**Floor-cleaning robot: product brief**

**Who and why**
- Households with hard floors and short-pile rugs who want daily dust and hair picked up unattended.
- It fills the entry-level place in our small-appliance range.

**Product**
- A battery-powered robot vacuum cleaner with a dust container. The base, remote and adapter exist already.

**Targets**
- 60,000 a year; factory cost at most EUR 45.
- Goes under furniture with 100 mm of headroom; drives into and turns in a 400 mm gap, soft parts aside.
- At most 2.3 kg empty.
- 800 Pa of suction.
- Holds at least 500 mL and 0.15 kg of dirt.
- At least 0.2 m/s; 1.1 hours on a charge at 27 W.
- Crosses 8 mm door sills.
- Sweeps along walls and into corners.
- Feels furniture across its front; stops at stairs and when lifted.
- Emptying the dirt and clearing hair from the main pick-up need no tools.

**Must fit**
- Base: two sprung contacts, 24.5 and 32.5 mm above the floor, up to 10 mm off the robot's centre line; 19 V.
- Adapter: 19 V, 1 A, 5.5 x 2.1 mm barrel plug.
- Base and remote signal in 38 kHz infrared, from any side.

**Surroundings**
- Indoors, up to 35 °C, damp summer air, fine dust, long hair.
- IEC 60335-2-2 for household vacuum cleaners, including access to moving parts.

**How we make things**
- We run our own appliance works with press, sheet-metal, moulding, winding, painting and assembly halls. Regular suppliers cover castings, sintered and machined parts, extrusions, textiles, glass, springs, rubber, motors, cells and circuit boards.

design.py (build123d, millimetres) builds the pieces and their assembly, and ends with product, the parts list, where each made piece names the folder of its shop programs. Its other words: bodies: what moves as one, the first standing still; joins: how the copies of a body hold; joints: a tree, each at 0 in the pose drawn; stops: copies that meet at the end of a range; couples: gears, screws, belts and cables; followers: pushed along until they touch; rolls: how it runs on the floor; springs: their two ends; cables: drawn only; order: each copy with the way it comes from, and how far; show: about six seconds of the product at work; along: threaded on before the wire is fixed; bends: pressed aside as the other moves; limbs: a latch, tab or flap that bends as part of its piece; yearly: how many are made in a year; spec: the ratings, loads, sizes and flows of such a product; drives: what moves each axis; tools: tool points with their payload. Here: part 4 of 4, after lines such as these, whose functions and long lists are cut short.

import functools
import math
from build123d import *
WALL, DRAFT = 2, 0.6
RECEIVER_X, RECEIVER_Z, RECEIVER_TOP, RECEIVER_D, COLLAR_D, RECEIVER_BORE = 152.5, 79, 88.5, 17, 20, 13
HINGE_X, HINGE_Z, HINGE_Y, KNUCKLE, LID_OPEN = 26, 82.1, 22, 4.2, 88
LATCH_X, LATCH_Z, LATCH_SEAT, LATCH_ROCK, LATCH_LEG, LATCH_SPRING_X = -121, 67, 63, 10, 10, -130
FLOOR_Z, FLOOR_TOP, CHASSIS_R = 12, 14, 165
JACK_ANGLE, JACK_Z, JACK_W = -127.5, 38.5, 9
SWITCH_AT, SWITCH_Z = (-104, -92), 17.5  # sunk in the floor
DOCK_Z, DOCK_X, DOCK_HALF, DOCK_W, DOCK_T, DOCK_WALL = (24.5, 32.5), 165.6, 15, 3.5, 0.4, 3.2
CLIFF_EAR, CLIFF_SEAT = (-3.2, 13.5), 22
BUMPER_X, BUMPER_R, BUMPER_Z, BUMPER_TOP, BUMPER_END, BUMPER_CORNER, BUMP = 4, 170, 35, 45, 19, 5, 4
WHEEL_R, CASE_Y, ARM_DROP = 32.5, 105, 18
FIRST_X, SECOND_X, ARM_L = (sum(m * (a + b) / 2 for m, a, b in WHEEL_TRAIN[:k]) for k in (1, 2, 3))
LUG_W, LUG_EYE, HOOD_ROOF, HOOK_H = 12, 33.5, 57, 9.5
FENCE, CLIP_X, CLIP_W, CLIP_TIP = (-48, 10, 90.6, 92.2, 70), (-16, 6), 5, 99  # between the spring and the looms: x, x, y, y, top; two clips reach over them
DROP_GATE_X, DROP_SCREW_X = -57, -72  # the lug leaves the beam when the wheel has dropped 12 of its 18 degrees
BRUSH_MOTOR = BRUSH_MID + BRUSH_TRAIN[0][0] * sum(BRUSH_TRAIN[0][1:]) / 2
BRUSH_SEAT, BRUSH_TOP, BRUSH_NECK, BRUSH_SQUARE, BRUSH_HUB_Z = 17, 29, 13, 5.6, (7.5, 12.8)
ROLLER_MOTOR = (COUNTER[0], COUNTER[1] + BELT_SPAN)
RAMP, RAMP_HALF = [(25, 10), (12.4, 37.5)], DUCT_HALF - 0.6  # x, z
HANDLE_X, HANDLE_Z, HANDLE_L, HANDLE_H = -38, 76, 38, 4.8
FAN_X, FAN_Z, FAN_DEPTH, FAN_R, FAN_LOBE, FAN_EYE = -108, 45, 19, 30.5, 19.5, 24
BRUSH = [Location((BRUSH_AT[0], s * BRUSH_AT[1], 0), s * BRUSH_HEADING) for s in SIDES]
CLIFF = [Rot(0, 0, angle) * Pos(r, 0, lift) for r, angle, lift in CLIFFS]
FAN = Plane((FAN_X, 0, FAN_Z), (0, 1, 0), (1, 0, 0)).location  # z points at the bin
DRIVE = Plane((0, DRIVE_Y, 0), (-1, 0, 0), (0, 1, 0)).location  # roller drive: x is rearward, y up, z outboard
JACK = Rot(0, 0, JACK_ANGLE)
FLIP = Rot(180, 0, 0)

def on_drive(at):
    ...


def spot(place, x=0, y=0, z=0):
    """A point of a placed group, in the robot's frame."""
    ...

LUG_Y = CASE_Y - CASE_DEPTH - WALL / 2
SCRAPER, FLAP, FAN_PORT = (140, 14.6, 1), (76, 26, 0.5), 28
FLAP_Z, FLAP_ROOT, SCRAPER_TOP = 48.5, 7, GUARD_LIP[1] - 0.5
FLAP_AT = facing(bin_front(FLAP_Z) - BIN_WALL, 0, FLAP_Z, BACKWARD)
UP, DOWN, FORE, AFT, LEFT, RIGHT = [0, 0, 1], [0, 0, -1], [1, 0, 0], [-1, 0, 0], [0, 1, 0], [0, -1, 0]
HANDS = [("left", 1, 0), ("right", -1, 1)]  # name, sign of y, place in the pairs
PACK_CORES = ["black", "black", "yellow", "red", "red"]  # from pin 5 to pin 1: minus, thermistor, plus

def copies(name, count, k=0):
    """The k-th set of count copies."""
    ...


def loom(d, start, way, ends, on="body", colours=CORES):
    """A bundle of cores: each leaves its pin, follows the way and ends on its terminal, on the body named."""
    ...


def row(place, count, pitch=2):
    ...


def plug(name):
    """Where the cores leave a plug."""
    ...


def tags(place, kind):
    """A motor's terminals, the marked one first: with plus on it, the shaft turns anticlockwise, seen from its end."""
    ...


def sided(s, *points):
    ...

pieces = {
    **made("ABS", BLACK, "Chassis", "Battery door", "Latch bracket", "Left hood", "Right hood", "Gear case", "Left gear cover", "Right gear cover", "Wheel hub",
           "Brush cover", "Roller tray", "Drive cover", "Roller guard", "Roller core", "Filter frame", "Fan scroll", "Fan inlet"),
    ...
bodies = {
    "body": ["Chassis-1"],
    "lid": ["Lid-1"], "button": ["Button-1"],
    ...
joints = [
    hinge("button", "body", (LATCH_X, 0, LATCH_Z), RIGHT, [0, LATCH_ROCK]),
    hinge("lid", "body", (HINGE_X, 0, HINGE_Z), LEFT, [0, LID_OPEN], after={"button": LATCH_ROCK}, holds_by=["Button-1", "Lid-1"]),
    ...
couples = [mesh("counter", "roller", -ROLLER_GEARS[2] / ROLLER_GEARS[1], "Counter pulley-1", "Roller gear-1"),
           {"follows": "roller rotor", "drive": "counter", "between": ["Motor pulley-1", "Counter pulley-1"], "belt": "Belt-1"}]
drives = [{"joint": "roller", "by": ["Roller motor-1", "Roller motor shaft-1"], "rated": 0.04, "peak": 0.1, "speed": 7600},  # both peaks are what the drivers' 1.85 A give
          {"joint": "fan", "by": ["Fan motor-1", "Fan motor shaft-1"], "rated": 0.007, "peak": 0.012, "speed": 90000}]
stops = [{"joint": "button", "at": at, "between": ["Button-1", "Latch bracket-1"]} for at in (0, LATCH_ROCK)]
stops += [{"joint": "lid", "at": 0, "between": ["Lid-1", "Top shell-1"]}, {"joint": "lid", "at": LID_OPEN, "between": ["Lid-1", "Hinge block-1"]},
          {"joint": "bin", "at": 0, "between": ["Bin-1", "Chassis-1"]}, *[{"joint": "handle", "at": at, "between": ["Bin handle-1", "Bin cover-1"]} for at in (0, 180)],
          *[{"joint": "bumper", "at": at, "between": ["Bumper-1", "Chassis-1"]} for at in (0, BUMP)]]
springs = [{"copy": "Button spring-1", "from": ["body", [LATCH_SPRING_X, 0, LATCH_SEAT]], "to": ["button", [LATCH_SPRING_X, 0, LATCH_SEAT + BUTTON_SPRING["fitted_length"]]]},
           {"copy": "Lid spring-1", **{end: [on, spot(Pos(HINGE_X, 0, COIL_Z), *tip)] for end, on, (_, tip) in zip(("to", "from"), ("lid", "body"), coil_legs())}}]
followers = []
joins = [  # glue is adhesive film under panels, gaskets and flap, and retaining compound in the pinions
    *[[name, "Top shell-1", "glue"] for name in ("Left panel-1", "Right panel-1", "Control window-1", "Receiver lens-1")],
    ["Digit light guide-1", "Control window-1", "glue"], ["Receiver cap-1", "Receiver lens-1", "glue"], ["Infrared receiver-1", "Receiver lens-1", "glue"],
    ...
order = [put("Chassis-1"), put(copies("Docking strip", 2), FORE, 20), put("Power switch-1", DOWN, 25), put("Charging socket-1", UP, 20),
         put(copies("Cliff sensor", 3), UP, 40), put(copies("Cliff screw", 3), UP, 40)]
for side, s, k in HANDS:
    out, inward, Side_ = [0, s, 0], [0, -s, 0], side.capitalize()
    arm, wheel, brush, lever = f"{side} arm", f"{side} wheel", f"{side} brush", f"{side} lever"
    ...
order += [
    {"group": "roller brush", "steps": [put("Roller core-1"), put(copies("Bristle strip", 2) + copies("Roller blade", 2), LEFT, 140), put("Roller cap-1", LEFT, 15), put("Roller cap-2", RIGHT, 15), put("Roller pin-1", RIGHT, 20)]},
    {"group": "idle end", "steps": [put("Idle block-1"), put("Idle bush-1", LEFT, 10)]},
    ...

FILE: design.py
# Supply rails. VBAT: the pack, 14.4 V (16.8 V full), through a 4 A fuse and the rocker switch: 1.9 A running. The drivers chop their current,
# so that it gives 3.7 A at most, with fan and roller at their limits and both wheels slipping.
# Pack input: a 60 V P-channel MOSFET blocks a reversed pack. A small transistor closes it only when its pack side is positive, so the charger
# can't hold it closed; a resistor across it lets the charger wake a flat pack.
# VIN: 19 V 1 A from the charging socket or the docking strips. A CN3704 charges the pack by itself, also with the rocker off: a trickle that wakes
# a flat pack, 0.8 A, then 16.8 V within 1%; it ends at a tenth of the current, and waits while the pack's thermistor is hot or cold.
# +5V: converter on the main board, 0.3 A, fed through a diode each from VBAT and VIN. At rest the controller switches the sensors' share of it off.
# Wheel motors and their encoders: a DRV8871 bridge each, limited to 1 A, and two counter inputs; one six-way loom each.
# Fan (1.1 A rated) and roller (0.8 A): a DRV8870 each, which holds start and stall to 1.85 A, under the plugs' 2 A; the controller reads each shunt. One pair each.
# Side brushes (0.1 A each, 0.4 A stalled): a low-side MOSFET over a shunt that the controller reads, and a resettable fuse each; one pair each.
# Fan, roller and side brushes are driven one way only. The roller's motor and the right brush's turn clockwise, so their red core is on the unmarked terminal.
# Cliff sensors, drop gates, receiver: three-way leads to inputs. Bump gates: soldered under the main board. Sensor board: ten ways. Display: eight ways.
# Stop: the rocker switch cuts every drive; a cliff, a jam, or a wheel that stays dropped with no current in its motor stops them through the controller.
SERVICE_LOOP = [(62, -3, 59), (59, -14, 51), (63, -34, 44), (64, -56, 44), (59, -65, 50), (54, -56, 56), (54, -36, 58), (57.5, -17, 68), (60, -6, 72.5)]  # the shell lifts 130 before the display is unplugged
LANES = {"wheel": (99, 61), "drop": (94.5, 60.8), "switch": (94.2, 66), "fan": (97.4, 66.3), "jack": (100.3, 64.4)}  # y, z under the clips of a hood
lane = lambda name: [(x, *LANES[name]) for x in (22, CLIP_X[1], CLIP_X[0], FENCE[0] + 6)]
cliff = lambda k: row(CLIFF[k] * Pos(0, 0, CLIFF_SEAT + 3), 3)
cables = []
for side, s, k in HANDS:
    hall_board = row(Pos(-ARM_L, s * 138.4, WHEEL_R + 11), 6, 0.9)
    cables += [
        *loom(0.9, plug(f"{side} wheel"), sided(s, (80, 78, 67), (76, 104, 62), (50, 110, 62), (34, 104, 62), *lane("wheel"), (-51, 110, 62), (-55, 126, 57), (-57, 137, 50)), hall_board, f"{side} arm"),
        *loom(0.8, plug(f"{side} drop"), sided(s, (93, 78, 67), (78, 104, 65), (50, 107, 65), (34, 101.5, 64), *lane("drop"), (-53, 96, 61.5)), row(Pos(DROP_GATE_X - 2, s * (LUG_Y + 6), HOOD_ROOF + 2 * WALL), 3, 1)),
        *loom(0.8, plug(f"{side} cliff"), sided(s, (103, 77, 66), (90, 100, 55), (77, 118, 41), (62, 133, 34), (48, 140, 31)), cliff(k + 1)),
        *loom(1, plug(f"{side} brush"), sided(s, (108, 63, 69), (111, 73, 67), (105, 80, 59), (95, 77, 54), (88, 66, 53.8)), tags(BRUSH[k] * Pos(BRUSH_MOTOR, 0, BRUSH_TOP + WALL) * FLIP, "brush")[::s])]
right_way = lambda name, y: sided(-1, (47, y, 62), (34, LANES[name][0] - 5, 64), *lane(name))
cables += [
    *loom(1.1, plug("battery"), [(88, 11, 54), (83, -3, 54), (82, -19, 54), (89, -26, 54), (96, -19, 54), (97, 4, 54), (100, 17, 53.8), (105.5, 17, 52), (107.7, 7, 49.6), (107.7, -18, 49.6)],
          row(Location((106.6, -29, 48.9), 90), 5, 1.2), colours=PACK_CORES),  # 165 long: the pack lies beside the open bay while it is plugged in
    *loom(1.2, plug("dock"), [(133, -22, 58), (137, -18, 48), (143, -14, 39), (153, -14, 35)], [(DOCK_X - DOCK_WALL - DOCK_T, -13, z) for z in DOCK_Z]),
    *loom(0.8, plug("nose cliff"), [(134, 0, 58), (140, 0, 48), (146, 0, 40), (155, 0, 37)], cliff(0)),
    *loom(1.2, plug("roller"), [(62, 17, 60.5), (54, 26, 60)], tags(DRIVE * Pos(*on_drive(ROLLER_MOTOR), 0), "roller")[::-1]),
    *loom(1.2, plug("fan"), [(63, -22, 60.5), (60, -36, 61), *right_way("fan", 74), (-70, -98.5, 68), (-93, -87, 65), (-112, -68, 57), (-143, -45, 52), (-155, -10, 49)], tags(FAN, "fan")),
    *loom(1.2, plug("switch"), [(64.5, -33, 60.5), (62, -45, 61), *right_way("switch", 67), (-70, -96, 67), (-88, -96, 62), (-102, -93, 49)],
          [(SWITCH_AT[0] + x, SWITCH_AT[1] + y, SWITCH_Z + 17.1) for x in (-3.5, 3.5) for y in (-1, 1)]),
    *loom(1.2, plug("jack"), [(68, -58, 68), *right_way("jack", 82), (-66, -102, 65), (-82, -107, 58), (-87, -114, 44)], row(JACK * Location((CHASSIS_R - 13, 0, JACK_Z), 90), 2, 4)),
    *loom(0.7, plug("bumper"), [(128, 64, 70), (131, 76, 67), (126, 90, 62)], plug("sensors"), "bumper"),
    *loom(0.8, plug("display"), SERVICE_LOOP, plug("main")),  # pin 1 to pin 1
    *loom(0.8, plug("receiver"), [(136, 25, 72.5), (143, 17, 70), (151, 3, 71)], row(Pos(RECEIVER_X, 0, RECEIVER_Z - 2), 3)),
]

working = lambda turns: {"left brush": 360 * turns, "right brush": 360 * turns, "roller": 1080 * turns, "fan": 2160 * turns}
product = {
    "name": "Robot vacuum cleaner",
    "yearly": 60000,
    "pieces": pieces, "bodies": bodies, "joins": joins, "joints": joints, "stops": stops, "couples": couples, "followers": followers, "springs": springs,
    "drives": drives, "cables": cables, "order": order,
    "limbs": [{"name": "flap", "of": "Check flap-1", "box": [[-FLAP[0], -FLAP[1], -1], [FLAP[0], FLAP_ROOT, 2]], "at": spot(FLAP_AT, 0, FLAP_ROOT, FLAP[2]), "axis": LEFT, "range": [0, 50]}],
    "bends": [[tuft, blade] for tuft in copies("Bristle tuft", 4) for blade in copies("Roller blade", 2) + copies("Bristle strip", 2)],  # the tips sweep past the roller's ends
    "rolls": {"along": FORE, "wheels": [["left wheel", "Tyre-1"], ["right wheel", "Tyre-2"], ["caster wheel", "Caster wheel-1"]]},
    "tools": [{"on": "Bin-1", "at": [HANDLE_X, 0, 30], "payload_kg": 0.15}],
    "show": [{"move": {"roll": 400, **working(2)}, "seconds": 2.2, "steady": True}, {"move": {"bumper": BUMP}, "seconds": 0.3},
             {"move": {"bumper": 0, "roll": 250, "caster": 180, **working(3)}, "seconds": 1},
             {"move": {"button": LATCH_ROCK}, "seconds": 0.3}, {"move": {"lid": LID_OPEN}, "seconds": 0.9}, {"move": {"handle": 90}, "seconds": 0.4}, {"move": {"bin": 75}, "seconds": 0.9}],
    "spec": {"size": [340, 340, 90], "grams": 2000, "volts": 14.4, "watts": 27, "run_hours": 1.1,
             "flows": [{"of": "air", "bar": 0.008, "in": [RAMP[0][0] - 6, 0, 28], "out": [HANDLE_X, 0, 30], "open": {"flap": 50}, "bore": 10},  # dirt, into the bin
                       {"of": "air", "bar": 0.008, "in": [HANDLE_X, 0, 30], "out": [FAN_X - 4, 38, FAN_Z]}]},  # filtered air, through the fan
}
